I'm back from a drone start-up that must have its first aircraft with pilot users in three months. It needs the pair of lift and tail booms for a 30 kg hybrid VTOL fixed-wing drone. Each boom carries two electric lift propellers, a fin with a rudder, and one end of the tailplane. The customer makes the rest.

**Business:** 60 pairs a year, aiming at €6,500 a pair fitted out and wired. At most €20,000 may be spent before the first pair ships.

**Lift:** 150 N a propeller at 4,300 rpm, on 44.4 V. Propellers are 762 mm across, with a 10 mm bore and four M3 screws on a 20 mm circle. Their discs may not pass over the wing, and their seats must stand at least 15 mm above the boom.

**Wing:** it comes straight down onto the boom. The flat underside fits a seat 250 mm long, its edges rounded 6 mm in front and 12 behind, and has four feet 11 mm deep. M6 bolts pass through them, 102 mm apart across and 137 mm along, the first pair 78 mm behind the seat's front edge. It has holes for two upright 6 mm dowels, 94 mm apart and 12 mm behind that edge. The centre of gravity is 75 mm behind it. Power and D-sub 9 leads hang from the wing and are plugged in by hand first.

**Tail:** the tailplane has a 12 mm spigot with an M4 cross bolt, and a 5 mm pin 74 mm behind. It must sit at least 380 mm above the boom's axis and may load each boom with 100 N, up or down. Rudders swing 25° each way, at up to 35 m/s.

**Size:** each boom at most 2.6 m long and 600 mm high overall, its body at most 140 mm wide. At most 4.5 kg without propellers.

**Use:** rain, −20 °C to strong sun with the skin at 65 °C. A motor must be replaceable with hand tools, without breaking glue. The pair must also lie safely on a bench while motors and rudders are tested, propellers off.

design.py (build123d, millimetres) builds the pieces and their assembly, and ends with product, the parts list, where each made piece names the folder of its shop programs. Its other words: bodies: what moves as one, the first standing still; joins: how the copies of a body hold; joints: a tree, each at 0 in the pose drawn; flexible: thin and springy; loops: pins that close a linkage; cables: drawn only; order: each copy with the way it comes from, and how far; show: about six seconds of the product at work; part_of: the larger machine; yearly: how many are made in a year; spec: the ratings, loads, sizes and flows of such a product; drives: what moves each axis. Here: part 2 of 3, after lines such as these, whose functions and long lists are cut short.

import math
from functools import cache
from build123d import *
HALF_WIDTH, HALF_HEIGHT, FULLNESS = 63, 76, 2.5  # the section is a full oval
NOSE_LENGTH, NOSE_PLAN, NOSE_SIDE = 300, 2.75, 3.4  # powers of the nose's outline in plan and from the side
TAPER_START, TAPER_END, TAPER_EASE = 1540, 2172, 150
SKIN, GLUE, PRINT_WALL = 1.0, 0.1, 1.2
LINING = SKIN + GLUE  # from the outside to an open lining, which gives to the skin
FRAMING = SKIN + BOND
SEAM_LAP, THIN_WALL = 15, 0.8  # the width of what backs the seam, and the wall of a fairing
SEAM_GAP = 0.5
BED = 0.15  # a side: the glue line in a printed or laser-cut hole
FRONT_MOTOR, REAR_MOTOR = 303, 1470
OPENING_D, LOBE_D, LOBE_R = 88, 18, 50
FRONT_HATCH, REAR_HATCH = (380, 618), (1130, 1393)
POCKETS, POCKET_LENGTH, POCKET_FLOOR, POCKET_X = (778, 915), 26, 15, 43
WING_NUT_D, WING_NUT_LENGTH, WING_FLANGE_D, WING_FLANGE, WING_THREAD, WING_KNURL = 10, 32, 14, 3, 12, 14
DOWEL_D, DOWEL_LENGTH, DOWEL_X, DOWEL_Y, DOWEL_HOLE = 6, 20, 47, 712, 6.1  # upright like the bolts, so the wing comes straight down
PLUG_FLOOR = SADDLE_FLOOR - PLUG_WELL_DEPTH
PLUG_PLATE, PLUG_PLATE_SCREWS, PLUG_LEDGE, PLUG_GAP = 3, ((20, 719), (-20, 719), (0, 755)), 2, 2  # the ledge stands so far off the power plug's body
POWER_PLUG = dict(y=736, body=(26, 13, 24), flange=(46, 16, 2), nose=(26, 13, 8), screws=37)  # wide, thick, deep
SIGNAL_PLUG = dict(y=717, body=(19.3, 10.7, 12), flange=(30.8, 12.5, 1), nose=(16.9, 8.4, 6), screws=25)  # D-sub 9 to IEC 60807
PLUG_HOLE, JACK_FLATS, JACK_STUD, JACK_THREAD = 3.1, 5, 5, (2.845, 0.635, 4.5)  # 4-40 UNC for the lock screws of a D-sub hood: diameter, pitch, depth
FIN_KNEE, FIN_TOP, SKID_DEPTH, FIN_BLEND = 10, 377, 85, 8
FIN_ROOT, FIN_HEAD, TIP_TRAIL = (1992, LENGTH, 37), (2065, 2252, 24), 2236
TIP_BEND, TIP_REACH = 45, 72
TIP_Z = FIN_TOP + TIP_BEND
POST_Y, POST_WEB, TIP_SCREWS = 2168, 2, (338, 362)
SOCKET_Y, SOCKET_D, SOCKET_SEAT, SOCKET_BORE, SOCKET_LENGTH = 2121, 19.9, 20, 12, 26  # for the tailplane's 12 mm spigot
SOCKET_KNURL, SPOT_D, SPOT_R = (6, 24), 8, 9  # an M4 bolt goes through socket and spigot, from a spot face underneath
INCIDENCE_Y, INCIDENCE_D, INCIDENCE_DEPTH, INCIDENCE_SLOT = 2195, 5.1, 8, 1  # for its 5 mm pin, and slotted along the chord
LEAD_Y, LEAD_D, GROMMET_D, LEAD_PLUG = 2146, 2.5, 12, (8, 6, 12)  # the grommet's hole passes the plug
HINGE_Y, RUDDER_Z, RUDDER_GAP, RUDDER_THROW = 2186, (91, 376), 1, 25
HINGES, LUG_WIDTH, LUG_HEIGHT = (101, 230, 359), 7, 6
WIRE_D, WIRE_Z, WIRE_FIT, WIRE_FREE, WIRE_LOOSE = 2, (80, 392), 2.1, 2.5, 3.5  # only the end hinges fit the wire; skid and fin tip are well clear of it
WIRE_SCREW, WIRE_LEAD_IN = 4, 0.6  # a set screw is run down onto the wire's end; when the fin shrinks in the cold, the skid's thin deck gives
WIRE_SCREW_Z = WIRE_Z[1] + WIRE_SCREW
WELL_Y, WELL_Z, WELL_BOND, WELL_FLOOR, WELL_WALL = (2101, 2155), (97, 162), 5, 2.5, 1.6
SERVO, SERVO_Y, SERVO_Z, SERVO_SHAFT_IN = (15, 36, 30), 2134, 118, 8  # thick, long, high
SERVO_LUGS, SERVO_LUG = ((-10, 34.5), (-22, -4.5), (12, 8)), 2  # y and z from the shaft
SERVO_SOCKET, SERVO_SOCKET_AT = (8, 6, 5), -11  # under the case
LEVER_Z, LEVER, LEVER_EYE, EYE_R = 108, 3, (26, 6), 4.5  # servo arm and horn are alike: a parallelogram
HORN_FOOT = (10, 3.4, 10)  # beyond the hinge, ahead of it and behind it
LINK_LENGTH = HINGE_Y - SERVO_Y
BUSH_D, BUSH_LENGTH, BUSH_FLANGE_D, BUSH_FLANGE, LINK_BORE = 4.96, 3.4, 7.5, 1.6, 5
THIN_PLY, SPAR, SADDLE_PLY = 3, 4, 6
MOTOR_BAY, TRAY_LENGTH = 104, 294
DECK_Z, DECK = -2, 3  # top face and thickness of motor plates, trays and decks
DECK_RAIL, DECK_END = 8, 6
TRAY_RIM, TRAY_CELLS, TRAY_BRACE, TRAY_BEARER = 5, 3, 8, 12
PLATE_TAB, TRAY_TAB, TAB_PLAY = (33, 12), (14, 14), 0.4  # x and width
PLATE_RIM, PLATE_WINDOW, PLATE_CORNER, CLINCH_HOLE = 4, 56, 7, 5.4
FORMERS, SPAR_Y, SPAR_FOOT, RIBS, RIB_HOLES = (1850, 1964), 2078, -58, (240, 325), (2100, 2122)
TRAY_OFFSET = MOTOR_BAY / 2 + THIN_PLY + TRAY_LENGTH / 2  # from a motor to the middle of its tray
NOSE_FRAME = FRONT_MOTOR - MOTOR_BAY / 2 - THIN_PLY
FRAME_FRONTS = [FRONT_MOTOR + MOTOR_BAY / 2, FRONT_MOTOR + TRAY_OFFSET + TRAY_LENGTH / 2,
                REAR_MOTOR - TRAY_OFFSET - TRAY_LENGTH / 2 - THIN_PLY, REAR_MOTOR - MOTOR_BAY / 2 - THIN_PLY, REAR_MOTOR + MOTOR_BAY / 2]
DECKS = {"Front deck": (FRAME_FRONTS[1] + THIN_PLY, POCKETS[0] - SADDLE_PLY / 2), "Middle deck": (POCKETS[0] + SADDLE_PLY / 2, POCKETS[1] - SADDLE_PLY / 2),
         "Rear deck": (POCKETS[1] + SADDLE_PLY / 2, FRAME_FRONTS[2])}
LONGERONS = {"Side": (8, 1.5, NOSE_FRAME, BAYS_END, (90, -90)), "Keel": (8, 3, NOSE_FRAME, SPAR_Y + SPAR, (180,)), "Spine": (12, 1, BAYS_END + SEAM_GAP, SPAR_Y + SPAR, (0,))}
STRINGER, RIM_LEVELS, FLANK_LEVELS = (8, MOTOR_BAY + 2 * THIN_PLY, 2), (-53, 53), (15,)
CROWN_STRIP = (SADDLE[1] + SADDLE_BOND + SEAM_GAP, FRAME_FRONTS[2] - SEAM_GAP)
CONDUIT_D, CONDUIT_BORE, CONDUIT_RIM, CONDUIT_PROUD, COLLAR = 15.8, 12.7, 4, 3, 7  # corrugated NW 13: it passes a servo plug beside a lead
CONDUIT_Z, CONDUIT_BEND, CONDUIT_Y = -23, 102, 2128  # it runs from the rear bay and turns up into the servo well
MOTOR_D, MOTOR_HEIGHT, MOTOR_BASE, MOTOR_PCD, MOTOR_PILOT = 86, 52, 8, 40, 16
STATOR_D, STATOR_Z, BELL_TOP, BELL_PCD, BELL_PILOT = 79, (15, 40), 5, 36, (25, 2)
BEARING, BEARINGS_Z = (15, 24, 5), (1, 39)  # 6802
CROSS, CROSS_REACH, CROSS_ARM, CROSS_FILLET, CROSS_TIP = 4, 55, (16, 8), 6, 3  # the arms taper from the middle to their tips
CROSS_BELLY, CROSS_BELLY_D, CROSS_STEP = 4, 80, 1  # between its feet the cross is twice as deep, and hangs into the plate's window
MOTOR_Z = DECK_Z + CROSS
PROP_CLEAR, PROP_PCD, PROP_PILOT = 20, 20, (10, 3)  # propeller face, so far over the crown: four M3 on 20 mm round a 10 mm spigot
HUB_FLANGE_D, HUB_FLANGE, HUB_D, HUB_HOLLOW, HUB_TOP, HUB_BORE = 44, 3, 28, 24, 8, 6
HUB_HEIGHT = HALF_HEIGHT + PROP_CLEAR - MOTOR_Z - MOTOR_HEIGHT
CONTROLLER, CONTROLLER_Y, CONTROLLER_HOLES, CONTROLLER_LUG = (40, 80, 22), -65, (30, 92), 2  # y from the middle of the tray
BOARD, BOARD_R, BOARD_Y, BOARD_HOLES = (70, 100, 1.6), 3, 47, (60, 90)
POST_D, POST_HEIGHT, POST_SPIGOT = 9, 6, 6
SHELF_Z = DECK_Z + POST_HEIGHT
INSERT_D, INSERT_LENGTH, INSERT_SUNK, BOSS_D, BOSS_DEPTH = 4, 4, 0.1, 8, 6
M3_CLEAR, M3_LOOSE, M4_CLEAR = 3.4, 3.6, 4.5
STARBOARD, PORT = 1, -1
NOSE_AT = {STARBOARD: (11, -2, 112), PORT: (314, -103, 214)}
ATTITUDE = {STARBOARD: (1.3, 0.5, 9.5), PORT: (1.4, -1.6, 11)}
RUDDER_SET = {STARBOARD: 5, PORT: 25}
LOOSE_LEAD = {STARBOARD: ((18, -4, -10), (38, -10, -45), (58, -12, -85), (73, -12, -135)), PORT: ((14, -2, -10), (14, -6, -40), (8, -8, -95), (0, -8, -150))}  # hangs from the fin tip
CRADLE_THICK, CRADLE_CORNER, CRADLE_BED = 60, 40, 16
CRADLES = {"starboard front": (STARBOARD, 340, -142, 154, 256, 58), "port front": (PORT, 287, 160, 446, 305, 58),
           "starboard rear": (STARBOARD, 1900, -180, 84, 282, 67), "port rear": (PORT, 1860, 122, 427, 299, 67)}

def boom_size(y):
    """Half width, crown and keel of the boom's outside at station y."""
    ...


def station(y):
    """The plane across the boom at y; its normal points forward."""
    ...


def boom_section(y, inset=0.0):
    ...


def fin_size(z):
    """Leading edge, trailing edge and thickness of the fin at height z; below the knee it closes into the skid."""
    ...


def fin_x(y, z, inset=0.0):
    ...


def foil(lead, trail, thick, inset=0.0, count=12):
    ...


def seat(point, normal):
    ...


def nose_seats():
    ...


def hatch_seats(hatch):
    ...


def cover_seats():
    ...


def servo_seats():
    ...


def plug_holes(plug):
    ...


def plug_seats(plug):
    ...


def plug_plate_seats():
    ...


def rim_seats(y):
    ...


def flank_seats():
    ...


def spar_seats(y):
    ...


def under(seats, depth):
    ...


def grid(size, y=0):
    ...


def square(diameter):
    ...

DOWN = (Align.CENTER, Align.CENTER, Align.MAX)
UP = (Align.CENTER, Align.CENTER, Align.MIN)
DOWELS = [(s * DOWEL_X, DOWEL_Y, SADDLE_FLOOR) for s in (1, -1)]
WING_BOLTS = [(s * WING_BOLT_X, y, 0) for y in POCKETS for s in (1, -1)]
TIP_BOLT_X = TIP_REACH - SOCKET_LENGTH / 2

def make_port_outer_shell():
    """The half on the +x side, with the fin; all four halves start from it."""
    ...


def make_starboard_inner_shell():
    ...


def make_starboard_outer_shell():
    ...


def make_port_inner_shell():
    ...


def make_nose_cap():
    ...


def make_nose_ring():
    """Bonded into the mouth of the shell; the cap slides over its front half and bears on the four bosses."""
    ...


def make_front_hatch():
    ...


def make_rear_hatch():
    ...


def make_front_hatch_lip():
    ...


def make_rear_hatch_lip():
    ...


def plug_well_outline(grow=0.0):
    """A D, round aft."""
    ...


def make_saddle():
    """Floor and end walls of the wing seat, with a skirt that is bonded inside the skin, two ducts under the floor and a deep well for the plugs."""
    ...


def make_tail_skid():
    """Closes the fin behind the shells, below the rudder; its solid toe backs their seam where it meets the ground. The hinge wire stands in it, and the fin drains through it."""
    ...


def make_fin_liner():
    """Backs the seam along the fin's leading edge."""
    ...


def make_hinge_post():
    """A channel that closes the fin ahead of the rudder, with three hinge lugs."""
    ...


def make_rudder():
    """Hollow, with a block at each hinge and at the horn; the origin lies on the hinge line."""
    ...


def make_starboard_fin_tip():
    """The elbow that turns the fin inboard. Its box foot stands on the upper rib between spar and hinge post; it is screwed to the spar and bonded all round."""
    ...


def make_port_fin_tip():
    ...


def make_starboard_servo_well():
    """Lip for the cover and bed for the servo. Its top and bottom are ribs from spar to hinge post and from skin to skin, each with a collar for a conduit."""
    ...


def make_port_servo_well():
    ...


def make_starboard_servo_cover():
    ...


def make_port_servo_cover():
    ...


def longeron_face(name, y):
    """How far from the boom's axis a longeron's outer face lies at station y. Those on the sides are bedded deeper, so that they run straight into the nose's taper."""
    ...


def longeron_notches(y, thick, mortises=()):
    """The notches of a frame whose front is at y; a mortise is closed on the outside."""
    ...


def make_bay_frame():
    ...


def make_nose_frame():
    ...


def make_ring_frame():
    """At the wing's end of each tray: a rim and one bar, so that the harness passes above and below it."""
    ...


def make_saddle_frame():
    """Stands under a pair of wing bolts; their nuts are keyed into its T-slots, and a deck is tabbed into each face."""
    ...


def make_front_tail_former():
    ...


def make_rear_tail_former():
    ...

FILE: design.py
def make_fin_spar():
    """Runs from inside the skid to the top of the fin, and is the last frame of the boom: keel and spine end in it."""
    top = FIN_TOP - GLUE
    edge = [(fin_x(SPAR_Y, z, FRAMING), z) for z in (FIN_KNEE + (top - FIN_KNEE) * k / 10 for k in range(11))]
    foot = [(fin_x(SPAR_Y, z, FRAMING), z + FRAMING * (FIN_KNEE - z) / (FIN_KNEE + SKID_DEPTH)) for z in (FIN_KNEE + (SPAR_FOOT - FIN_KNEE) * k / 6 for k in range(7))]
    slant = math.asin((SPAR_Y + SPAR / 2 - CONDUIT_Y + CONDUIT_BEND) / CONDUIT_BEND)  # of the conduit, where it passes
    with BuildPart() as part:
        with BuildSketch():
            with BuildLine():
                for side in (edge, foot):
                    Spline(side)
                    Line(side[-1], (0, side[-1][1]))
                mirror(about=Plane.YZ)
            make_face()
            add(boom_section(SPAR_Y + SPAR, FRAMING))
            add(longeron_notches(SPAR_Y, SPAR, ("Keel", "Spine")), mode=Mode.SUBTRACT)
            with Locations((0, CONDUIT_Z + CONDUIT_BEND * (1 - math.cos(slant)))):
                SlotOverall(CONDUIT_D / math.cos(slant) + SPAR * math.tan(slant) + 2, CONDUIT_D + 2 * BED, rotation=90, mode=Mode.SUBTRACT)
            with Locations((0, 38)):
                SlotOverall(44, 16, rotation=90, mode=Mode.SUBTRACT)
            with Locations([(0, z) for z in (130, 200, 282)]):
                SlotOverall(52, 10, rotation=90, mode=Mode.SUBTRACT)
            with Locations([(0, z) for z in TIP_SCREWS]):
                Circle(M3_LOOSE / 2, mode=Mode.SUBTRACT)
        extrude(amount=SPAR)
    return part.part


def fin_rib(z):
    with BuildPart() as part:
        with BuildSketch():
            add(foil(*fin_size(z + THIN_PLY), FRAMING))
            with Locations((0, SPAR_Y + SPAR)):
                Rectangle(2 * HALF_WIDTH, POST_Y - SPAR_Y - SPAR, align=(Align.CENTER, Align.MIN), mode=Mode.INTERSECT)
            with Locations([(0, y) for y in RIB_HOLES]):
                Circle(6, mode=Mode.SUBTRACT)
            with Locations((0, LEAD_Y)):
                Circle(CONDUIT_D / 2 + BED, mode=Mode.SUBTRACT)
        extrude(amount=THIN_PLY)
    return part.part


def make_lower_fin_rib():
    return fin_rib(RIBS[0])


def make_upper_fin_rib():
    return fin_rib(RIBS[1])


def make_tip_rib():
    with BuildPart() as part:
        with BuildSketch():
            add(foil(FIN_HEAD[0], TIP_TRAIL, FIN_HEAD[2]))
            for y, diameter in ((SOCKET_Y, SOCKET_SEAT + TAB_PLAY), (LEAD_Y, GROMMET_D)):
                with Locations((0, y)):
                    Circle(diameter / 2, mode=Mode.SUBTRACT)
            with Locations((0, INCIDENCE_Y)):
                SlotCenterToCenter(INCIDENCE_SLOT, INCIDENCE_D + TAB_PLAY, rotation=90, mode=Mode.SUBTRACT)
        extrude(amount=THIN_PLY)
    return part.part


def make_crown_strip():
    """Backs the seam between the saddle and the rear bay."""
    with BuildPart() as part:
        Box(SEAM_LAP, CROWN_STRIP[1] - CROWN_STRIP[0], SKIN, align=(Align.CENTER, Align.MIN, Align.MIN))
    return part.part


def make_stringer():
    with BuildPart() as part:
        Box(*STRINGER, align=UP)
    return part.part


def longeron_taper(name, below=0.0):
    """Points along the tail, so far below a longeron's outer face."""
    end = LONGERONS[name][3]
    return [(y, longeron_face(name, y) - below) for y in (TAPER_START + (end - TAPER_START) * k / 18 for k in range(19))]


def tail_longeron(name):
    """Straight along the boom, and rolled to the taper of the tail; it is drawn at the crown."""
    width, depth, start, *_ = LONGERONS[name]
    outer, inner = longeron_taper(name), longeron_taper(name, depth)
    with BuildPart() as part:
        with BuildSketch(Plane.YZ):
            with BuildLine():
                Polyline(outer[0], (start, outer[0][1]), (start, inner[0][1]), inner[0])
                Spline(outer)
                Spline(inner)
                Line(outer[-1], inner[-1])
            make_face()
        extrude(amount=width / 2, both=True)
    return part.part


def make_keel_longeron():
    return tail_longeron("Keel")


def make_spine_longeron():
    return tail_longeron("Spine")


def make_side_longeron():
    width, depth, start, end, _ = LONGERONS["Side"]
    with BuildPart() as part:
        with Locations((0, start, longeron_face("Side", start))):
            Box(width, end - start, depth, align=(Align.CENTER, Align.MIN, Align.MAX))
    return part.part


POSTS = [*grid(CONTROLLER_HOLES, CONTROLLER_Y), *grid(BOARD_HOLES, BOARD_Y)]
DECK_WIDTH = 2 * (longeron_face("Side", NOSE_LENGTH) - LONGERONS["Side"][1] - GLUE)


def make_motor_plate():
    """Fills the bay, and is bonded all round to both frames and both side longerons, so that each bolt stands on a gusset that is held along two edges."""
    with BuildSketch() as window:
        Rectangle(PLATE_WINDOW, MOTOR_BAY - 2 * PLATE_RIM)
        Rectangle(DECK_WIDTH - 2 * PLATE_RIM, PLATE_WINDOW)
        fillet(window.vertices(), PLATE_CORNER)
    with BuildPart() as part:
        with BuildSketch():
            Rectangle(DECK_WIDTH, MOTOR_BAY)
            with Locations([(s * PLATE_TAB[0], 0) for s in (1, -1)]):
                Rectangle(PLATE_TAB[1], MOTOR_BAY + 2 * THIN_PLY)
            add(window.sketch, mode=Mode.SUBTRACT)
            with Locations(square(2 * LOBE_R)):
                Circle(CLINCH_HOLE / 2, mode=Mode.SUBTRACT)
        extrude(amount=DECK)
    return part.part


def make_plug_plate():
    """Carries both plugs, and is screwed to the ledge of their well from above. Once their leads are taken off the board, it lifts out with them."""
    with BuildPart() as part:
        with BuildSketch():
            add(plug_well_outline(-SEAM_GAP))
            for plug in (POWER_PLUG, SIGNAL_PLUG):
                with Locations((0, plug["y"])):
                    RectangleRounded(plug["body"][0] + SEAM_GAP, plug["body"][1] + SEAM_GAP, 2, mode=Mode.SUBTRACT)
                with Locations(plug_holes(plug)):
                    Circle(1.5, mode=Mode.SUBTRACT)  # M3
            with Locations(*PLUG_PLATE_SCREWS):
                Circle(M3_LOOSE / 2, mode=Mode.SUBTRACT)
        extrude(amount=PLUG_PLATE)
    return part.part


def make_tray():
    """Carries a speed controller and, in the front bay, the board. Its edges are bonded to the side longerons, and its crossed braces close the boom against twisting under the hatch."""
    width, length = DECK_WIDTH - 2 * TRAY_RIM, TRAY_LENGTH - 2 * TRAY_RIM
    cell = length / TRAY_CELLS
    with BuildSketch() as windows:
        Rectangle(width, length)
        with GridLocations(1, cell, 1, TRAY_CELLS):
            for s in (1, -1):
                Rectangle(length, TRAY_BRACE, rotation=s * math.degrees(math.atan2(cell, width)), mode=Mode.SUBTRACT)
        for _, y in POSTS[:4:2]:  # a gusset under each end of the controller
            crossing, edge = cell * round(y / cell), y - TRAY_BEARER / 2
            Polygon((0, crossing), *((s * (crossing - edge) * width / cell, edge) for s in (-1, 1)), align=None, mode=Mode.SUBTRACT)
        with Locations([(0, y) for _, y in POSTS[4::2]]):  # a bearer under each end of the board
            Rectangle(DECK_WIDTH, TRAY_BEARER, mode=Mode.SUBTRACT)
        fillet(windows.vertices(), 2)
    with BuildPart() as part:
        with BuildSketch():
            Rectangle(DECK_WIDTH, TRAY_LENGTH)
            with Locations([(s * TRAY_TAB[0], 0) for s in (1, -1)]):
                Rectangle(TRAY_TAB[1], TRAY_LENGTH + 2 * THIN_PLY)
            add(windows.sketch, mode=Mode.SUBTRACT)
            with Locations(POSTS):
                Circle(POST_SPIGOT / 2 + BED, mode=Mode.SUBTRACT)
        extrude(amount=DECK)
    return part.part


def deck(name):
    """Tabbed into the frames at its ends, which it spaces and squares; its rails keep the side longerons straight."""
    start, end = DECKS[name]
    middle, length = (start + end) / 2, end - start
    with BuildPart() as part:
        with BuildSketch():
            with Locations((0, middle)):
                Rectangle(DECK_WIDTH, length)
                RectangleRounded(DECK_WIDTH - 2 * DECK_RAIL, length - 2 * DECK_END, 16, mode=Mode.SUBTRACT)
            with Locations([(s * PLATE_TAB[0], y) for s in (1, -1) for y in (start, end)]):
                Rectangle(PLATE_TAB[1], SADDLE_PLY - TAB_PLAY)
            with Locations(WING_BOLTS):
                Circle((WING_NUT_D + TAB_PLAY) / 2, mode=Mode.SUBTRACT)
        extrude(amount=DECK)
    return part.part


def make_front_deck():
    return deck("Front deck")


def make_middle_deck():
    return deck("Middle deck")


def make_rear_deck():
    return deck("Rear deck")


def make_rudder_horn():
    """Bonded through the rudder's nose; the hinge wire passes through it and locates it."""
    beyond, ahead, behind = HORN_FOOT
    with BuildPart() as part:
        with BuildSketch():
            with BuildLine():
                Polyline((LEVER_EYE[0], LEVER_EYE[1] - 3), (beyond + 1, -ahead), (-beyond, -ahead), (-beyond, behind), (LEVER_EYE[0] - 1, behind), close=True)
            make_face()
            with Locations(LEVER_EYE):
                Circle(EYE_R)
                Circle(1.5, mode=Mode.SUBTRACT)  # M3
            Circle(WIRE_FIT / 2, mode=Mode.SUBTRACT)
        extrude(amount=LEVER)
    return part.part


def make_push_rod():
    with BuildPart() as part:
        with BuildSketch():
            with Locations((0, LINK_LENGTH / 2)):
                Rectangle(LINK_BORE, LINK_LENGTH)
            with Locations((0, 0), (0, LINK_LENGTH)):
                Circle(EYE_R)
                Circle(LINK_BORE / 2, mode=Mode.SUBTRACT)
        extrude(amount=LEVER)
    return part.part


# ======== Machined pieces.

def make_motor_cross():
    """Screwed under the motor; the two drop through the opening and are bolted down through its lobes."""
    belly, root, tip = CROSS_BELLY_D / 2, CROSS_ARM[0] / 2, CROSS_ARM[1] / 2
    with BuildPart() as part:
        with BuildSketch(Plane.XZ) as profile:
            Polygon((0, -CROSS_BELLY), (belly, -CROSS_BELLY), (belly, 0), (2 * CROSS_REACH, 0), (2 * CROSS_REACH, CROSS), (0, CROSS), align=None)
            fillet(profile.vertices().sort_by_distance((belly, 0))[0], CROSS_STEP)
        revolve()
        with BuildSketch() as outline:
            with PolarLocations(0, 4, 45):
                Polygon((0, -root), (CROSS_REACH, -tip), (CROSS_REACH, tip), (0, root), align=None)
            fillet(outline.vertices().sort_by_distance((0, 0))[:4], CROSS_FILLET)
            fillet(outline.vertices().sort_by_distance((0, 0))[-8:], CROSS_TIP)
        extrude(amount=CROSS + CROSS_BELLY, both=True, mode=Mode.INTERSECT)
        with Locations((0, 0, CROSS)):
            Hole(MOTOR_PILOT / 2 + GLUE)
            with Locations(square(MOTOR_PCD) + square(2 * LOBE_R)):
                Hole(M4_CLEAR / 2)
    return part.part


def turned(points):
    """A half section of (radius, z), to revolve about z."""
    with BuildSketch(Plane.XZ) as sketch:
        Polygon(*points, align=None)
    return sketch.sketch


def make_propeller_hub():
    """Hollow, and in one piece from the motor's bell to the face that the propeller is bolted to, clear over the skin."""
    flange, hub, (pilot_d, pilot), recess, edge = HUB_FLANGE_D / 2, HUB_D / 2, PROP_PILOT, BELL_PILOT[0] / 2 + 0.02, 0.5
    roof = HUB_HEIGHT - HUB_TOP
    with BuildPart() as part:
        revolve(turned([(recess + edge, 0), (flange, 0), (flange, HUB_FLANGE), (hub + 2 * edge, HUB_FLANGE), (hub, HUB_FLANGE + 2 * edge), (hub, HUB_HEIGHT - edge), (hub - edge, HUB_HEIGHT),
                        (pilot_d / 2, HUB_HEIGHT), (pilot_d / 2, HUB_HEIGHT + pilot - edge), (pilot_d / 2 - edge, HUB_HEIGHT + pilot), (HUB_BORE / 2, HUB_HEIGHT + pilot),
                        (HUB_BORE / 2, roof), (HUB_HOLLOW / 2, roof), (HUB_HOLLOW / 2, BELL_PILOT[1] + edge), (recess, BELL_PILOT[1] + edge), (recess, edge)]))
        with Locations([(x, y, HUB_FLANGE) for x, y in square(BELL_PCD)]):
            Hole(M3_CLEAR / 2, HUB_FLANGE)
        with Locations((0, 0, HUB_HEIGHT)):
            with PolarLocations(PROP_PCD / 2, 4):
                Cylinder(1.5, HUB_TOP, align=DOWN, mode=Mode.SUBTRACT)  # M3
    return part.part


def make_wing_nut():
    """Knurled, and potted into saddle and frame. The sleeve of a wing bolt seats on its M6 end, so no plastic is clamped; the flange takes the pull."""
    with BuildPart() as part:
        revolve(turned([(2.5, 0), (WING_FLANGE_D / 2, 0), (WING_FLANGE_D / 2, WING_FLANGE), (WING_NUT_D / 2, WING_FLANGE), (WING_NUT_D / 2, WING_NUT_LENGTH - 0.5), (WING_NUT_D / 2 - 0.5, WING_NUT_LENGTH),
                        (3, WING_NUT_LENGTH), (3, WING_NUT_LENGTH - WING_THREAD), (2.5, WING_NUT_LENGTH - WING_THREAD)]))
    return part.part


def make_tray_post():
    """Tapped M3 right through; the spigot is bonded into the tray."""
    with BuildPart() as part:
        revolve(turned([(1.5, -DECK), (POST_SPIGOT / 2 - 0.3, -DECK), (POST_SPIGOT / 2, 0.3 - DECK), (POST_SPIGOT / 2, 0), (POST_D / 2, 0), (POST_D / 2, POST_HEIGHT), (1.5, POST_HEIGHT)]))
    return part.part


def make_tailplane_socket():
    """Knurled, and bonded into its seat; the bolt passes the near wall and the tailplane's spigot, and screws into the far wall."""
    with BuildPart() as part:
        revolve(turned([(SOCKET_BORE / 2, 0), (SOCKET_D / 2, 0), (SOCKET_D / 2, SOCKET_LENGTH), (SOCKET_BORE / 2 + 0.5, SOCKET_LENGTH), (SOCKET_BORE / 2, SOCKET_LENGTH - 0.5)]))
        with Locations(seat((0, 0, SOCKET_LENGTH / 2), (0, 1, 0))):
            Cylinder(M4_CLEAR / 2, SOCKET_D, align=UP, mode=Mode.SUBTRACT)
            Cylinder(2, SOCKET_D, align=DOWN, mode=Mode.SUBTRACT)  # M4
        with Locations(seat((0, SPOT_R, SOCKET_LENGTH / 2), (0, 1, 0))):
            Cylinder(SPOT_D / 2, SOCKET_D, align=UP, mode=Mode.SUBTRACT)
    return part.part


def make_link_bush():
    """Clamped to the lever by its screw; the push rod turns on it, under the flange."""
    with BuildPart() as part:
        revolve(turned([(1.55, 0), (BUSH_D / 2 - 0.3, 0), (BUSH_D / 2, 0.3), (BUSH_D / 2, BUSH_LENGTH), (BUSH_FLANGE_D / 2, BUSH_LENGTH), (BUSH_FLANGE_D / 2, BUSH_LENGTH + BUSH_FLANGE), (1.55, BUSH_LENGTH + BUSH_FLANGE)]))
    return part.part


def make_hinge_wire():
    with BuildPart() as part:
        Cylinder(WIRE_D / 2, WIRE_Z[1] - WIRE_Z[0], align=UP)
        chamfer(part.edges().filter_by(GeomType.CIRCLE), WIRE_D / 4)
    return part.part


def make_distribution_board():
    with BuildPart() as part:
        with BuildSketch():
            RectangleRounded(*BOARD[:2], BOARD_R)
            with Locations(grid(BOARD_HOLES)):
                Circle(1.6, mode=Mode.SUBTRACT)
        extrude(amount=BOARD[2])
    return part.part


# ======== Cradles

def boom_place(side):
    yaw, pitch, roll = ATTITUDE[side]
    return Pos(*NOSE_AT[side]) * Rot(0, 0, yaw) * Rot(pitch, 0, 0) * Rot(0, roll, 0)


def cradle(name):
    """A U of foam, lying on its back; the floor of the slot is hollowed to the boom's belly."""
    side, front, left, right, height, post = CRADLES[name]
    y = front + CRADLE_THICK / 2 - NOSE_AT[side][1]
    centre, width = (boom_place(side) * Pos(0, y, 0)).position, right - left
    with BuildPart() as part:
        with BuildSketch():
            Rectangle(width, height, align=(Align.CENTER, Align.MIN))
            with Locations((0, centre.Z - boom_size(y)[2] + CRADLE_BED)):
                RectangleRounded(width - 2 * post, 2 * height, CRADLE_CORNER, align=(Align.CENTER, Align.MIN), mode=Mode.SUBTRACT)
            add(Pos(centre.X - (left + right) / 2, centre.Z) * Rot(0, 0, -ATTITUDE[side][2]) * boom_section(y, SEAM_GAP), mode=Mode.SUBTRACT)
        extrude(amount=CRADLE_THICK)
    return part.part


def make_starboard_front_cradle():
    return cradle("starboard front")


def make_port_front_cradle():
    return cradle("port front")


def make_starboard_rear_cradle():
    return cradle("starboard rear")


def make_port_rear_cradle():
    return cradle("port rear")


# ======== Bought units.

def conduit(start, corner, end, radius):
    """Two straight runs with a quarter turn between them; the points are y and z."""
    with BuildPart() as part:
        with BuildLine(Plane.YZ) as path:
            FilletPolyline(start, corner, end, radius=radius)
        with BuildSketch(Plane((0, *start), z_dir=(0, corner[0] - start[0], corner[1] - start[1]))):
            Circle(CONDUIT_D / 2)
            Circle(CONDUIT_BORE / 2, mode=Mode.SUBTRACT)
        sweep(path=path.line)
    return part.part


def make_boom_conduit():
    return conduit((FRAME_FRONTS[3] - CONDUIT_PROUD, CONDUIT_Z), (CONDUIT_Y, CONDUIT_Z), (CONDUIT_Y, WELL_Z[0]), CONDUIT_BEND)


def make_fin_conduit():
    return conduit((0, WELL_Z[1]), (0, TIP_Z), (TIP_REACH - THIN_PLY - CONDUIT_PROUD, TIP_Z), TIP_BEND)


def make_motor_stator():
    bore, outside, width = BEARING
    with BuildPart() as part:
        Cylinder(STATOR_D / 2, MOTOR_BASE, align=UP)
        Cylinder(MOTOR_PILOT / 2, 2, align=DOWN)
        Cylinder(outside / 2 + 3, BEARINGS_Z[1] + width, align=UP)
        with BuildSketch(Plane.XY.offset(STATOR_Z[0])):
            Circle(STATOR_D / 2)
            with PolarLocations(STATOR_D / 2 - 5, 24):
                Rectangle(12, 2, mode=Mode.SUBTRACT)
        extrude(amount=STATOR_Z[1] - STATOR_Z[0])
        with Locations((0, 0, BEARINGS_Z[0])):
            Cylinder(outside / 2 - 1.5, MOTOR_HEIGHT, align=UP, mode=Mode.SUBTRACT)
        with Locations([(0, 0, z) for z in BEARINGS_Z]):
            Cylinder(outside / 2, width, align=UP, mode=Mode.SUBTRACT)
        with Locations(square(MOTOR_PCD)):
            Cylinder(2, MOTOR_BASE, align=UP, mode=Mode.SUBTRACT)  # M4
    return part.part


def make_motor_bearing():
    with BuildPart() as part:
        Cylinder(BEARING[1] / 2, BEARING[2], align=UP)
        Cylinder(BEARING[0] / 2, BEARING[2], align=UP, mode=Mode.SUBTRACT)
    return part.part


def make_motor_bell():
    shaft, lid = BEARING[0] / 2 - 0.02, MOTOR_HEIGHT - BELL_TOP
    with BuildPart() as part:
        revolve(turned([(0, BEARINGS_Z[0] + 0.5), (shaft, BEARINGS_Z[0] + 0.5), (shaft, BEARINGS_Z[1] + BEARING[2] + 0.1), (shaft + 1.5, BEARINGS_Z[1] + BEARING[2] + 0.1), (shaft + 1.5, lid),
                        (STATOR_D / 2 + 0.4, lid), (STATOR_D / 2 + 0.4, MOTOR_BASE + 2), (MOTOR_D / 2, MOTOR_BASE + 2), (MOTOR_D / 2, MOTOR_HEIGHT - 3), (MOTOR_D / 2 - 3, MOTOR_HEIGHT),
                        (BELL_PILOT[0] / 2, MOTOR_HEIGHT), (BELL_PILOT[0] / 2, MOTOR_HEIGHT + BELL_PILOT[1]), (0, MOTOR_HEIGHT + BELL_PILOT[1])]))
        with BuildSketch(Plane.XY.offset(lid)):
            with PolarLocations(31, 6):
                SlotOverall(22, 10, rotation=90)
            with Locations(square(BELL_PCD)):
                Circle(1.5)  # M3
        extrude(amount=BELL_TOP, mode=Mode.SUBTRACT)
    return part.part


def make_speed_controller():
    """Potted in its finned case with all its leads, since it lies in the rain and rotor wash under the louvres."""
    width, length, height = CONTROLLER
    with BuildPart() as part:
        Box(width, length, height, align=UP)
        Box(width, CONTROLLER_HOLES[1] + 8, CONTROLLER_LUG, align=UP)
        with Locations((0, 0, height)):
            with GridLocations(4, 1, 9, 1):
                Box(2.6, length, 7, align=DOWN, mode=Mode.SUBTRACT)
        with Locations(grid(CONTROLLER_HOLES)):
            Cylinder(M3_CLEAR / 2, CONTROLLER_LUG, align=UP, mode=Mode.SUBTRACT)
    return part.part


def make_servo_case():
    with BuildPart() as part:
        with BuildSketch(Plane.YZ):
            for y, z in SERVO_LUGS:
                with Locations((y, z)):
                    RectangleRounded(9, 10, 2)
                    Circle(M3_CLEAR / 2, mode=Mode.SUBTRACT)
        extrude(amount=SERVO_LUG / 2, both=True)
        with Locations((0, SERVO_SHAFT_IN, 0)):
            Box(*SERVO, align=(Align.CENTER, Align.MAX, Align.MIN))
        with Locations((0, SERVO_SOCKET_AT, 0)):
            Box(*SERVO_SOCKET, align=DOWN)
        Cylinder(3.02, 6, align=UP, mode=Mode.SUBTRACT)
    return part.part


def make_servo_arm():
    """The output shaft with its arm, which points along y."""
    reach, low = math.hypot(*LEVER_EYE), LEVER_Z - SERVO_Z
    with BuildPart() as part:
        with BuildSketch(Plane.XY.offset(low)):
            with Locations((0, reach / 2)):
                SlotCenterToCenter(reach, 7, rotation=90)
            with Locations((0, reach)):
                Circle(1.5, mode=Mode.SUBTRACT)  # M3
        extrude(amount=LEVER)
        with Locations((0, 0, low)):
            Cylinder(5, -low - GLUE, align=UP)
        Cylinder(3, 11.8)
    return part.part


def panel_plug(plug):
    """Keyed by its two cut corners; z = 0 is the back of the flange."""
    body, flange, nose = plug["body"], plug["flange"], plug["nose"]
    with BuildPart() as part:
        with BuildSketch():
            RectangleRounded(*body[:2], 2)
        extrude(amount=-body[2])
        with BuildSketch():
            RectangleRounded(*flange[:2], 1)
            with GridLocations(plug["screws"], 1, 2, 1):
                Circle(PLUG_HOLE / 2, mode=Mode.SUBTRACT)
        extrude(amount=flange[2])
        with BuildSketch(mode=Mode.PRIVATE) as mouth:
            Rectangle(nose[0] - 2, nose[1] - 2)
            chamfer(mouth.vertices().group_by(Axis.Y)[0], 2)
        with BuildSketch(Plane.XY.offset(flange[2])):
            RectangleRounded(*nose[:2], 2)
            add(mouth.sketch_local, mode=Mode.SUBTRACT)
        extrude(amount=nose[2])
    return part.part


def make_power_plug():
    return panel_plug(POWER_PLUG)


def make_signal_plug():
    return panel_plug(SIGNAL_PLUG)


def make_grommet():
    waist, grip = GROMMET_D / 2, THIN_PLY + PRINT_WALL + GLUE
    with BuildPart() as part:
        revolve(turned([(LEAD_D / 2, 1), (waist + 1.5, 1), (waist + 1.5, 0), (waist, 0), (waist, -grip), (waist + 1, -grip), (waist + 1, -grip - 1), (LEAD_D / 2, -grip - 1)]))
    return part.part


def make_elevator_plug():
    """z = 0 is where the lead enters."""
    with BuildPart() as part:
        Box(*LEAD_PLUG, align=UP)
        chamfer(part.edges().filter_by(Axis.Z).group_by(Axis.Y)[0], 1.5)
        Cylinder(LEAD_D / 2, LEAD_PLUG[2] / 3, align=UP, mode=Mode.SUBTRACT)
    return part.part

def screw(d, length, head_d, head, socket, button=False):
    with BuildPart() as part:
        with BuildSketch(Plane.XZ):
            with BuildLine():
                rim = (head_d / 2, head * (0.2 if button else 0.9))
                crown = (socket * 0.62 if button else head_d / 2 - head * 0.1, head)
                Polyline(crown, (0, head), (0, -length), (d / 2 - 0.3, -length), (d / 2, 0.3 - length), (d / 2, 0), (head_d / 2, 0), rim)
                RadiusArc(rim, crown, -head_d * 0.6)
            make_face()
        revolve()
        with BuildSketch(Plane.XY.offset(head)):
            RegularPolygon(socket / 2, 6, major_radius=False)
        extrude(amount=-head * 0.6, mode=Mode.SUBTRACT)
    return part.part


def make_cover_screw():
    return screw(3, 6, 5.7, 1.65, 2, button=True)


def make_m3_screw():
    return screw(3, 8, 5.5, 3, 2.5)


def make_m4_screw():
    return screw(4, 10, 7, 4, 3)


def make_motor_screw():
    return screw(4, 14, 7, 4, 3)


def make_jack_post():
    """Holds the signal plug to the plate, and takes a lock screw of the wing's hood."""
    height = SIGNAL_PLUG["nose"][2]
    with BuildPart() as part:
        with BuildSketch():
            RegularPolygon(JACK_FLATS / 2, 6, major_radius=False, rotation=30)
        extrude(amount=height)
        Cylinder(1.5, JACK_STUD, align=DOWN)  # M3
        with Locations((0, 0, height)):
            Cylinder(JACK_THREAD[0] / 2, JACK_THREAD[2], align=DOWN, mode=Mode.SUBTRACT)
    return part.part


def make_spar_screw():
    return screw(3, 8, 5.7, 1.65, 2, button=True)


def make_tailplane_bolt():
    return screw(4, 20, 7.6, 2.2, 2.5, button=True)


def make_wire_screw():
    with BuildPart() as part:
        Cylinder(1.5, WIRE_SCREW, align=DOWN)
        with BuildSketch():
            RegularPolygon(0.75, 6, major_radius=False)
        extrude(amount=-1.5, mode=Mode.SUBTRACT)
    return part.part


def make_insert():
    with BuildPart() as part:
        Cylinder(INSERT_D / 2, INSERT_LENGTH, align=DOWN)
        Cylinder(1.5, INSERT_LENGTH, align=DOWN, mode=Mode.SUBTRACT)
    return part.part


def make_clinch_nut():
    with BuildPart() as part:
        revolve(turned([(2, -0.9), (CLINCH_HOLE / 2, -0.9), (CLINCH_HOLE / 2, 0), (3.95, 0), (3.95, 2), (2, 2)]))
    return part.part


def make_dowel():
    with BuildPart() as part:
        Cylinder(DOWEL_D / 2, DOWEL_LENGTH, align=UP)
        chamfer(part.edges().filter_by(GeomType.CIRCLE), 0.6)
    return part.part


# ======== Places, on the starboard boom

SIDES = {STARBOARD: "Starboard", PORT: "Port"}
MOTORS = {"front": FRONT_MOTOR, "rear": REAR_MOTOR}
AXES = [Pos(0, y, 0) for y in MOTORS.values()]
TRAYS = [Pos(0, FRONT_MOTOR + TRAY_OFFSET, 0), Pos(0, REAR_MOTOR - TRAY_OFFSET, 0) * Rot(0, 0, 180)]
SHELF_SPOTS = [(TRAYS[0], POSTS), (TRAYS[1], POSTS[:4])]
FLIP = Rot(180, 0, 0)
INBOARD = Rot(0, 90, 0)
WIRE_SEAT = Pos(0, HINGE_Y, WIRE_SCREW_Z)
SKIN_SEATS = [*nose_seats(), *hatch_seats(FRONT_HATCH), *hatch_seats(REAR_HATCH)]

PLACES = {
    "Nose cap": [Pos()], "Nose ring": [Pos()], "Saddle": [Pos()], "Tail skid": [Pos()], "Hinge post": [Pos()], "Fin liner": [Pos()],
    "Front hatch": [Pos()], "Rear hatch": [Pos()], "Front hatch lip": [Pos()], "Rear hatch lip": [Pos()],
    "Nose frame": [station(NOSE_FRAME + THIN_PLY).location],
    "Bay frame": [station(y + THIN_PLY).location for y in (FRAME_FRONTS[0], *FRAME_FRONTS[3:])],
    "Ring frame": [station(y + THIN_PLY).location for y in FRAME_FRONTS[1:3]],
    "Saddle frame": [station(y + SADDLE_PLY / 2).location for y in POCKETS],
    "Front tail former": [station(FORMERS[0] + THIN_PLY).location],
    "Rear tail former": [station(FORMERS[1] + THIN_PLY).location],
    "Fin spar": [station(SPAR_Y + SPAR).location],
    "Lower fin rib": [Pos(0, 0, RIBS[0])], "Upper fin rib": [Pos(0, 0, RIBS[1])],
    **{name: [Pos(0, 0, DECK_Z - DECK)] for name in DECKS},
    **{f"{name} longeron": [Rot(0, turn, 0) for turn in turns] for name, (*_, turns) in LONGERONS.items()},
    "Stringer": under([*rim_seats(FRONT_MOTOR), *rim_seats(REAR_MOTOR), *flank_seats()], STRINGER[2]),
    "Crown strip": [Pos(0, CROWN_STRIP[0], HALF_HEIGHT - LINING - GLUE - SKIN)],
    "Boom conduit": [Pos()], "Fin conduit": [Pos(0, LEAD_Y, 0) * Rot(0, 0, -90)],
    "Tip rib": [Pos(TIP_REACH - THIN_PLY, 0, TIP_Z) * INBOARD],
    "Tailplane socket": [Pos(TIP_REACH - SOCKET_LENGTH, SOCKET_Y, TIP_Z) * INBOARD * Rot(0, 0, -90)],
    "Tailplane bolt, thread lock": [Pos(TIP_BOLT_X, SOCKET_Y, TIP_Z - SPOT_R) * FLIP],
    "Spar screw, thread lock": spar_seats(SPAR_Y),
    "Grommet": [Pos(TIP_REACH, LEAD_Y, TIP_Z) * INBOARD],
    "Wing bolt nut": [Pos(x, y, POCKET_FLOOR - WING_NUT_LENGTH) for x, y, _ in WING_BOLTS],
    "Wing dowel": [Pos(x, y, z - DOWEL_LENGTH / 2) for x, y, z in DOWELS],
    "Plug plate": [Pos(0, 0, PLUG_FLOOR - PLUG_PLATE)],
    "Power plug": [Pos(0, POWER_PLUG["y"], PLUG_FLOOR)],
    "Signal plug": [Pos(0, SIGNAL_PLUG["y"], PLUG_FLOOR)],
    "Motor plate": [axis * Pos(0, 0, DECK_Z - DECK) for axis in AXES],
    "Clinch nut": [axis * Pos(x, y, DECK_Z - DECK) * FLIP for axis in AXES for x, y in square(2 * LOBE_R)],
    "Motor cross": [axis * Pos(0, 0, DECK_Z) for axis in AXES],
    "Cross bolt, thread lock": [axis * Pos(x, y, MOTOR_Z) for axis in AXES for x, y in square(2 * LOBE_R)],
    "Motor screw, thread lock": [axis * Pos(x, y, DECK_Z - CROSS_BELLY) * FLIP for axis in AXES for x, y in square(MOTOR_PCD)],
    "Lift motor stator": [axis * Pos(0, 0, MOTOR_Z) for axis in AXES],
    "Lift motor bell": [axis * Pos(0, 0, MOTOR_Z) for axis in AXES],
    "Lift motor bearing": [axis * Pos(0, 0, MOTOR_Z + z) for axis in AXES for z in BEARINGS_Z],
    "Propeller hub": [axis * Pos(0, 0, MOTOR_Z + MOTOR_HEIGHT) for axis in AXES],
    "Hub screw, thread lock": [axis * Pos(x, y, MOTOR_Z + MOTOR_HEIGHT + HUB_FLANGE) for axis in AXES for x, y in square(BELL_PCD)],
    "Tray": [tray * Pos(0, 0, DECK_Z - DECK) for tray in TRAYS],
    "Tray post": [tray * Pos(x, y, DECK_Z) for tray, spots in SHELF_SPOTS for x, y in spots],
    "Speed controller": [tray * Pos(0, CONTROLLER_Y, SHELF_Z) for tray in TRAYS],
    "Controller screw, thread lock": [tray * Pos(x, y, SHELF_Z + CONTROLLER_LUG) for tray in TRAYS for x, y in POSTS[:4]],
    "Distribution board": [TRAYS[0] * Pos(0, BOARD_Y, SHELF_Z)],
    "Board screw, thread lock": [TRAYS[0] * Pos(x, y, SHELF_Z + BOARD[2]) for x, y in POSTS[4:]],
    "Servo case": [Pos(0, SERVO_Y, SERVO_Z)],
    "Hinge wire": [Pos(0, HINGE_Y, WIRE_Z[0])],
    "Wire screw, thread lock": [WIRE_SEAT],
    "Skin screw, thread lock": SKIN_SEATS,
    "Servo cover screw, thread lock": cover_seats(),
    "Servo screw, thread lock": servo_seats(),
    "Plug screw, thread lock": plug_seats(POWER_PLUG),
    "Jack post, thread lock": plug_seats(SIGNAL_PLUG),
    "Plug plate screw, thread lock": plug_plate_seats(),
    "Insert": [*under(SKIN_SEATS + cover_seats(), LINING + INSERT_SUNK), *under(servo_seats(), SERVO_LUG), WIRE_SEAT, *spar_seats(SPAR_Y + SPAR), *under(plug_plate_seats(), PLUG_PLATE)],
}


def on(side, place=Pos()):
    """A place of the starboard boom, or its mirror image on the port boom, as the booms lie on the bench."""
    (x, y, z), (a, b, c) = place.position, place.orientation
    return boom_place(side) * Location((side * x, y, z), (a, side * b, side * c))


def both(name):
    return [on(side, place) for side in SIDES for place in PLACES[name]]


def swung(side, y):
    """The axis of the rudder or of its servo, turned as the rudder stands."""
    return Pos(0, y, 0) * Rot(0, 0, -RUDDER_SET[side])


def eye(side, y, above=0.0):
    return Pos((swung(side, y) * Pos(*LEVER_EYE, LEVER_Z + LEVER + above)).position)


def lead_end(side):
    """The plug on the elevator lead, which hangs from the fin tip."""
    before, end = (Vector(TIP_REACH, LEAD_Y, TIP_Z) + spot for spot in LOOSE_LEAD[side][-2:])
    return seat(end, tuple(end - before)) * Pos(0, 0, -LEAD_PLUG[2] / 3)


def cradle_place(name):
    _, front, left, right, _, _ = CRADLES[name]
    return Pos((left + right) / 2, front + CRADLE_THICK, 0) * Rot(90, 0, 0)


if __name__ == "__main__":
    cover_screw, m3_screw, m4_screw = make_cover_screw(), make_m3_screw(), make_m4_screw()
    rudder, horn, push_rod, servo_arm, bush = make_rudder(), make_rudder_horn(), make_push_rod(), make_servo_arm(), make_link_bush()
    arm_turn = Rot(0, 0, -math.degrees(math.atan2(*LEVER_EYE)))

    def fitted(name, piece):
        return [place * piece for place in both(name)]

    assembly = Compound(children=[
        cradle_place("starboard front") * make_starboard_front_cradle(),  # Starboard front cradle-1
        cradle_place("starboard rear") * make_starboard_rear_cradle(),  # Starboard rear cradle-1
        cradle_place("port front") * make_port_front_cradle(),  # Port front cradle-1
        cradle_place("port rear") * make_port_rear_cradle(),  # Port rear cradle-1
        on(STARBOARD) * make_starboard_outer_shell(),  # Starboard outer shell-1
        on(STARBOARD) * make_starboard_inner_shell(),  # Starboard inner shell-1
        on(STARBOARD) * make_starboard_fin_tip(),  # Starboard fin tip-1
        on(STARBOARD) * make_starboard_servo_well(),  # Starboard servo well-1
        on(STARBOARD) * make_starboard_servo_cover(),  # Starboard servo cover-1
        on(PORT) * make_port_outer_shell(),  # Port outer shell-1
        on(PORT) * make_port_inner_shell(),  # Port inner shell-1
        on(PORT) * make_port_fin_tip(),  # Port fin tip-1
        on(PORT) * make_port_servo_well(),  # Port servo well-1
        on(PORT) * make_port_servo_cover(),  # Port servo cover-1
        *fitted("Nose cap", make_nose_cap()),  # Nose cap
        *fitted("Nose ring", make_nose_ring()),  # Nose ring
        *fitted("Saddle", make_saddle()),  # Saddle
        *fitted("Tail skid", make_tail_skid()),  # Tail skid
        *fitted("Hinge post", make_hinge_post()),  # Hinge post
        *fitted("Fin liner", make_fin_liner()),  # Fin liner
        *fitted("Front hatch", make_front_hatch()),  # Front hatch
        *fitted("Rear hatch", make_rear_hatch()),  # Rear hatch
        *fitted("Front hatch lip", make_front_hatch_lip()),  # Front hatch lip
        *fitted("Rear hatch lip", make_rear_hatch_lip()),  # Rear hatch lip
        *fitted("Nose frame", make_nose_frame()),  # Nose frame
        *fitted("Bay frame", make_bay_frame()),  # Bay frame
        *fitted("Ring frame", make_ring_frame()),  # Ring frame
        *fitted("Saddle frame", make_saddle_frame()),  # Saddle frame
        *fitted("Front tail former", make_front_tail_former()),  # Front tail former
        *fitted("Rear tail former", make_rear_tail_former()),  # Rear tail former
        *fitted("Fin spar", make_fin_spar()),  # Fin spar
        *fitted("Lower fin rib", make_lower_fin_rib()),  # Lower fin rib
        *fitted("Upper fin rib", make_upper_fin_rib()),  # Upper fin rib
        *fitted("Front deck", make_front_deck()),  # Front deck
        *fitted("Middle deck", make_middle_deck()),  # Middle deck
        *fitted("Rear deck", make_rear_deck()),  # Rear deck
        *fitted("Side longeron", make_side_longeron()),  # Side longeron
        *fitted("Keel longeron", make_keel_longeron()),  # Keel longeron
        *fitted("Spine longeron", make_spine_longeron()),  # Spine longeron
        *fitted("Stringer", make_stringer()),  # Stringer
        *fitted("Crown strip", make_crown_strip()),  # Crown strip
        *fitted("Boom conduit", make_boom_conduit()),  # Boom conduit
        *fitted("Fin conduit", make_fin_conduit()),  # Fin conduit
        *fitted("Tip rib", make_tip_rib()),  # Tip rib
        *fitted("Tailplane socket", make_tailplane_socket()),  # Tailplane socket
        *fitted("Tailplane bolt, thread lock", make_tailplane_bolt()),  # Tailplane bolt, thread lock
        *fitted("Spar screw, thread lock", make_spar_screw()),  # Spar screw, thread lock
        *fitted("Grommet", make_grommet()),  # Grommet
        *fitted("Wing bolt nut", make_wing_nut()),  # Wing bolt nut
        *fitted("Wing dowel", make_dowel()),  # Wing dowel
        *fitted("Plug plate", make_plug_plate()),  # Plug plate
        *fitted("Power plug", make_power_plug()),  # Power plug
        *fitted("Signal plug", make_signal_plug()),  # Signal plug
        *fitted("Motor plate", make_motor_plate()),  # Motor plate
        *fitted("Clinch nut", make_clinch_nut()),  # Clinch nut
        *fitted("Motor cross", make_motor_cross()),  # Motor cross
        *fitted("Cross bolt, thread lock", m4_screw),  # Cross bolt, thread lock
        *fitted("Motor screw, thread lock", make_motor_screw()),  # Motor screw, thread lock
        *fitted("Lift motor stator", make_motor_stator()),  # Lift motor stator
        *fitted("Lift motor bell", make_motor_bell()),  # Lift motor bell
        *fitted("Lift motor bearing", make_motor_bearing()),  # Lift motor bearing
        *fitted("Propeller hub", make_propeller_hub()),  # Propeller hub
        *fitted("Hub screw, thread lock", m3_screw),  # Hub screw, thread lock
        *fitted("Tray", make_tray()),  # Tray
        *fitted("Tray post", make_tray_post()),  # Tray post
        *fitted("Speed controller", make_speed_controller()),  # Speed controller
        *fitted("Controller screw, thread lock", m3_screw),  # Controller screw, thread lock
        *fitted("Distribution board", make_distribution_board()),  # Distribution board
        *fitted("Board screw, thread lock", m3_screw),  # Board screw, thread lock
        *fitted("Servo case", make_servo_case()),  # Servo case
        *fitted("Hinge wire", make_hinge_wire()),  # Hinge wire
        *fitted("Wire screw, thread lock", make_wire_screw()),  # Wire screw, thread lock
        *fitted("Skin screw, thread lock", cover_screw),  # Skin screw, thread lock
        *fitted("Servo cover screw, thread lock", cover_screw),  # Servo cover screw, thread lock
        *fitted("Servo screw, thread lock", cover_screw),  # Servo screw, thread lock
        *fitted("Plug screw, thread lock", cover_screw),  # Plug screw, thread lock
        *fitted("Jack post, thread lock", make_jack_post()),  # Jack post, thread lock
        *fitted("Plug plate screw, thread lock", m3_screw),  # Plug plate screw, thread lock
        *fitted("Insert", make_insert()),  # Insert
        *[on(side, lead_end(side)) * make_elevator_plug() for side in SIDES],  # Elevator plug
        *[on(side, swung(side, HINGE_Y)) * rudder for side in SIDES],  # Rudder
        on(STARBOARD, swung(STARBOARD, HINGE_Y) * Pos(0, 0, LEVER_Z)) * horn,  # Rudder horn-1
        on(PORT, swung(PORT, HINGE_Y) * Pos(0, 0, LEVER_Z + LEVER)) * Rot(0, 180, 0) * horn,  # Rudder horn-2
        *[on(side, swung(side, SERVO_Y) * Pos(0, 0, SERVO_Z) * arm_turn) * servo_arm for side in SIDES],  # Servo arm
        *[on(side, eye(side, SERVO_Y, (BUSH_LENGTH - LEVER) / 2)) * push_rod for side in SIDES],  # Push rod
        *[on(side, eye(side, y)) * bush for side in SIDES for y in (SERVO_Y, HINGE_Y)],  # Link bush
        *[on(side, eye(side, y, BUSH_LENGTH + BUSH_FLANGE)) * m3_screw for side in SIDES for y in (SERVO_Y, HINGE_Y)],  # Link screw, thread lock
    ])


# ======== The product

ORANGE, GREY, WHITE, BLACK = "#fa5418 paint", "#77777a paint", "#ececec paint", "#1c1c1e anodised aluminium"
ALUMINIUM, SKIN_SHEET = "aluminium 6061-T6", "ABS"
LIFT_MOTOR = "brushless outrunner lift motor 7925, 120 rpm/V, 44.4 V 80 A, with Hall position sensor and two 6802-2Z ball bearings"
SPEED_CONTROLLER = "brushless speed controller (ESC) 12S 44.4 V 80 A, potted to IP67 with flying leads, opto-isolated throttle, finned case, propeller parking"
RUDDER_SERVO = "digital wing servo 8 V 3 A, 2 N m, steel spur gears 300:1, ball-raced output, O-ring, magnetic encoder, keyed 3-pin socket"
MOTOR_RPM, THRUST, SERVO_TORQUE = 4300, 150, 2  # thrust in N with a 30 inch propeller; torque in N m
MOTOR_TORQUE = (3.5, 6.3)  # at 44 A for good and at 80 A; hover takes 2.9 N m with the load shared evenly, and full thrust 5.9
CONDUIT = "corrugated flexible nylon conduit NW 13"
PER_BOOM = {**{name: len(places) for name, places in PLACES.items()}, "Elevator plug": 1, "Rudder": 1, "Rudder horn": 1, "Servo arm": 1, "Push rod": 1, "Link bush": 2, "Link screw, thread lock": 2}


def made(name, material, finish, **more):
    return {name: {"folder": name.lower().replace(" ", "_"), "material": material, "finish": finish, **more}}


def tapped(d, pitch, start, end):
    return {"male": False, "d": d, "pitch": pitch, "from": list(start), "to": list(end)}


def copies(side, name):
    """The names of one boom's copies of a piece."""
    if name not in PER_BOOM:
        return [f"{SIDES[side]} {name}-1"]
    return [f"{name}-{k + 1 + PER_BOOM[name] * (side == PORT)}" for k in range(PER_BOOM[name])]


def frames_of(side):
    """The frames of both bays, from the nose aft."""
    front, *rear = copies(side, "Bay frame")
    return [*copies(side, "Nose frame"), front, *copies(side, "Ring frame"), *rear]


def point(side, x, y, z):
    return [round(v, 3) for v in (boom_place(side) * Pos(x, y, z)).position]


def way(side, x, y, z):
    return [round(v, 6) for v in (boom_place(side) * Pos(Vector(x, y, z).normalized())).position - boom_place(side).position]


def moving_parts(side):
    name, of = SIDES[side].lower(), lambda piece: copies(side, piece)
    bodies = {f"{name} {end} rotor": [of("Lift motor bell")[k], of("Propeller hub")[k], *of("Hub screw, thread lock")[4 * k:4 * k + 4]] for k, end in enumerate(MOTORS)}
    return {**bodies, f"{name} servo arm": [*of("Servo arm"), of("Link bush")[0], of("Link screw, thread lock")[0]], f"{name} push rod": of("Push rod"),
            f"{name} rudder": [*of("Rudder"), *of("Rudder horn"), of("Link bush")[1], of("Link screw, thread lock")[1]]}


def joints(side):
    """Servo arm and push rod don't turn all round: the loop ties them to the rudder, whose range the autopilot limits."""
    name, up = SIDES[side].lower(), way(side, 0, 0, 1)
    throw = [side * RUDDER_SET[side] + limit for limit in (-RUDDER_THROW, RUDDER_THROW)]
    hinge = lambda part, base, at, **more: {"name": f"{name} {part}", "type": "hinge", "on": base, "moves": f"{name} {part}", "at": at, "axis": up, **more}
    return [*(hinge(f"{end} rotor", "booms", point(side, 0, y, MOTOR_Z + MOTOR_HEIGHT / 2)) for end, y in MOTORS.items()),
            hinge("rudder", "booms", point(side, 0, HINGE_Y, HINGES[1]), range=throw),
            hinge("servo arm", "booms", point(side, 0, SERVO_Y, SERVO_Z)),
            hinge("push rod", f"{name} servo arm", list(on(side, eye(side, SERVO_Y, BUSH_LENGTH / 2)).position))]


def drives(side):
    name, of = SIDES[side].lower(), lambda piece: copies(side, piece)
    return [*({"joint": f"{name} {end} rotor", "by": [of("Lift motor stator")[k], of("Lift motor bell")[k]], "rated": MOTOR_TORQUE[0], "peak": MOTOR_TORQUE[1], "speed": MOTOR_RPM * 6} for k, end in enumerate(MOTORS)),
            {"joint": f"{name} rudder", "by": [*of("Servo case"), *of("Servo arm")], "rated": SERVO_TORQUE / 2, "peak": SERVO_TORQUE, "speed": 400}]


def joins(side):
    """The glue is a toughened methacrylate, since ABS, nylon, plywood and aluminium grow unlike in the sun."""
    of = lambda *pieces: [copy for piece in pieces for copy in copies(side, piece)]
    pairs = lambda first, second, how="glue": [[a, b, how] for a in first for b in second]
    shells, frames, plates, trays, inserts = of("outer shell", "inner shell"), frames_of(side), of("Motor plate"), of("Tray"), of("Insert")
    sides, seats, formers, ribs = of("Side longeron"), of("Saddle frame"), of("Front tail former", "Rear tail former", "Fin spar"), of("Lower fin rib", "Upper fin rib", "servo well")
    lined = [*frames, *seats, *formers, *ribs, *of("Nose ring", "Keel longeron", "Spine longeron", "Crown strip", "Saddle", "Front hatch lip", "Rear hatch lip", "Fin liner", "Hinge post", "Tail skid", "fin tip")]
    spanned = zip([plates[0], trays[0], *of(*DECKS), trays[1], plates[1]], (stations := [*frames[:3], *seats, *frames[3:]]), stations[1:])
    hosts = of("Nose ring") * 4 + of("Front hatch lip") * 6 + of("Rear hatch lip") * 6 + of("servo well") * 7 + of("fin tip") * 3 + of("Saddle") * 3
    stringers = of("Stringer")
    return [*pairs(shells[:1], shells[1:]), *pairs(lined, shells), *pairs(sides[:1], shells[1:]), *pairs(sides[1:], shells[:1]),
            *([floor, frame, "glue"] for floor, *ends in spanned for frame in ends),
            *pairs(sides + of("Keel longeron"), frames + seats), *pairs(of("Keel longeron", "Spine longeron"), formers), *pairs(sides, plates + trays + of(*DECKS)),
            *pairs(stringers[:4], frames[:2]), *pairs(stringers[4:8], frames[4:]), *pairs(stringers[::2], shells[:1]), *pairs(stringers[1::2], shells[1:]),
            *pairs(of("Boom conduit"), frames[4:] + formers[:2] + of("servo well")), *pairs(of("Fin conduit"), ribs + of("fin tip")),
            *pairs(ribs + of("fin tip"), of("Fin spar", "Hinge post")), *pairs(of("Saddle"), of("Saddle frame", "Wing bolt nut", "Wing dowel")),
            *([nut, seats[k // 2], "glue"] for k, nut in enumerate(of("Wing bolt nut"))),
            *([post, trays[k // 8], "glue"] for k, post in enumerate(of("Tray post"))),
            *([nut, plates[k // 4], "press"] for k, nut in enumerate(of("Clinch nut"))),
            *([insert, host, "press"] for insert, host in zip(inserts, hosts)),  # knurled, and melted in with an iron
            *pairs(of("fin tip"), of("Upper fin rib", "Tip rib", "Tailplane socket")), *pairs(of("Rudder horn"), of("Rudder")),
            *pairs(shells, of("front cradle", "rear cradle"), "rests")]
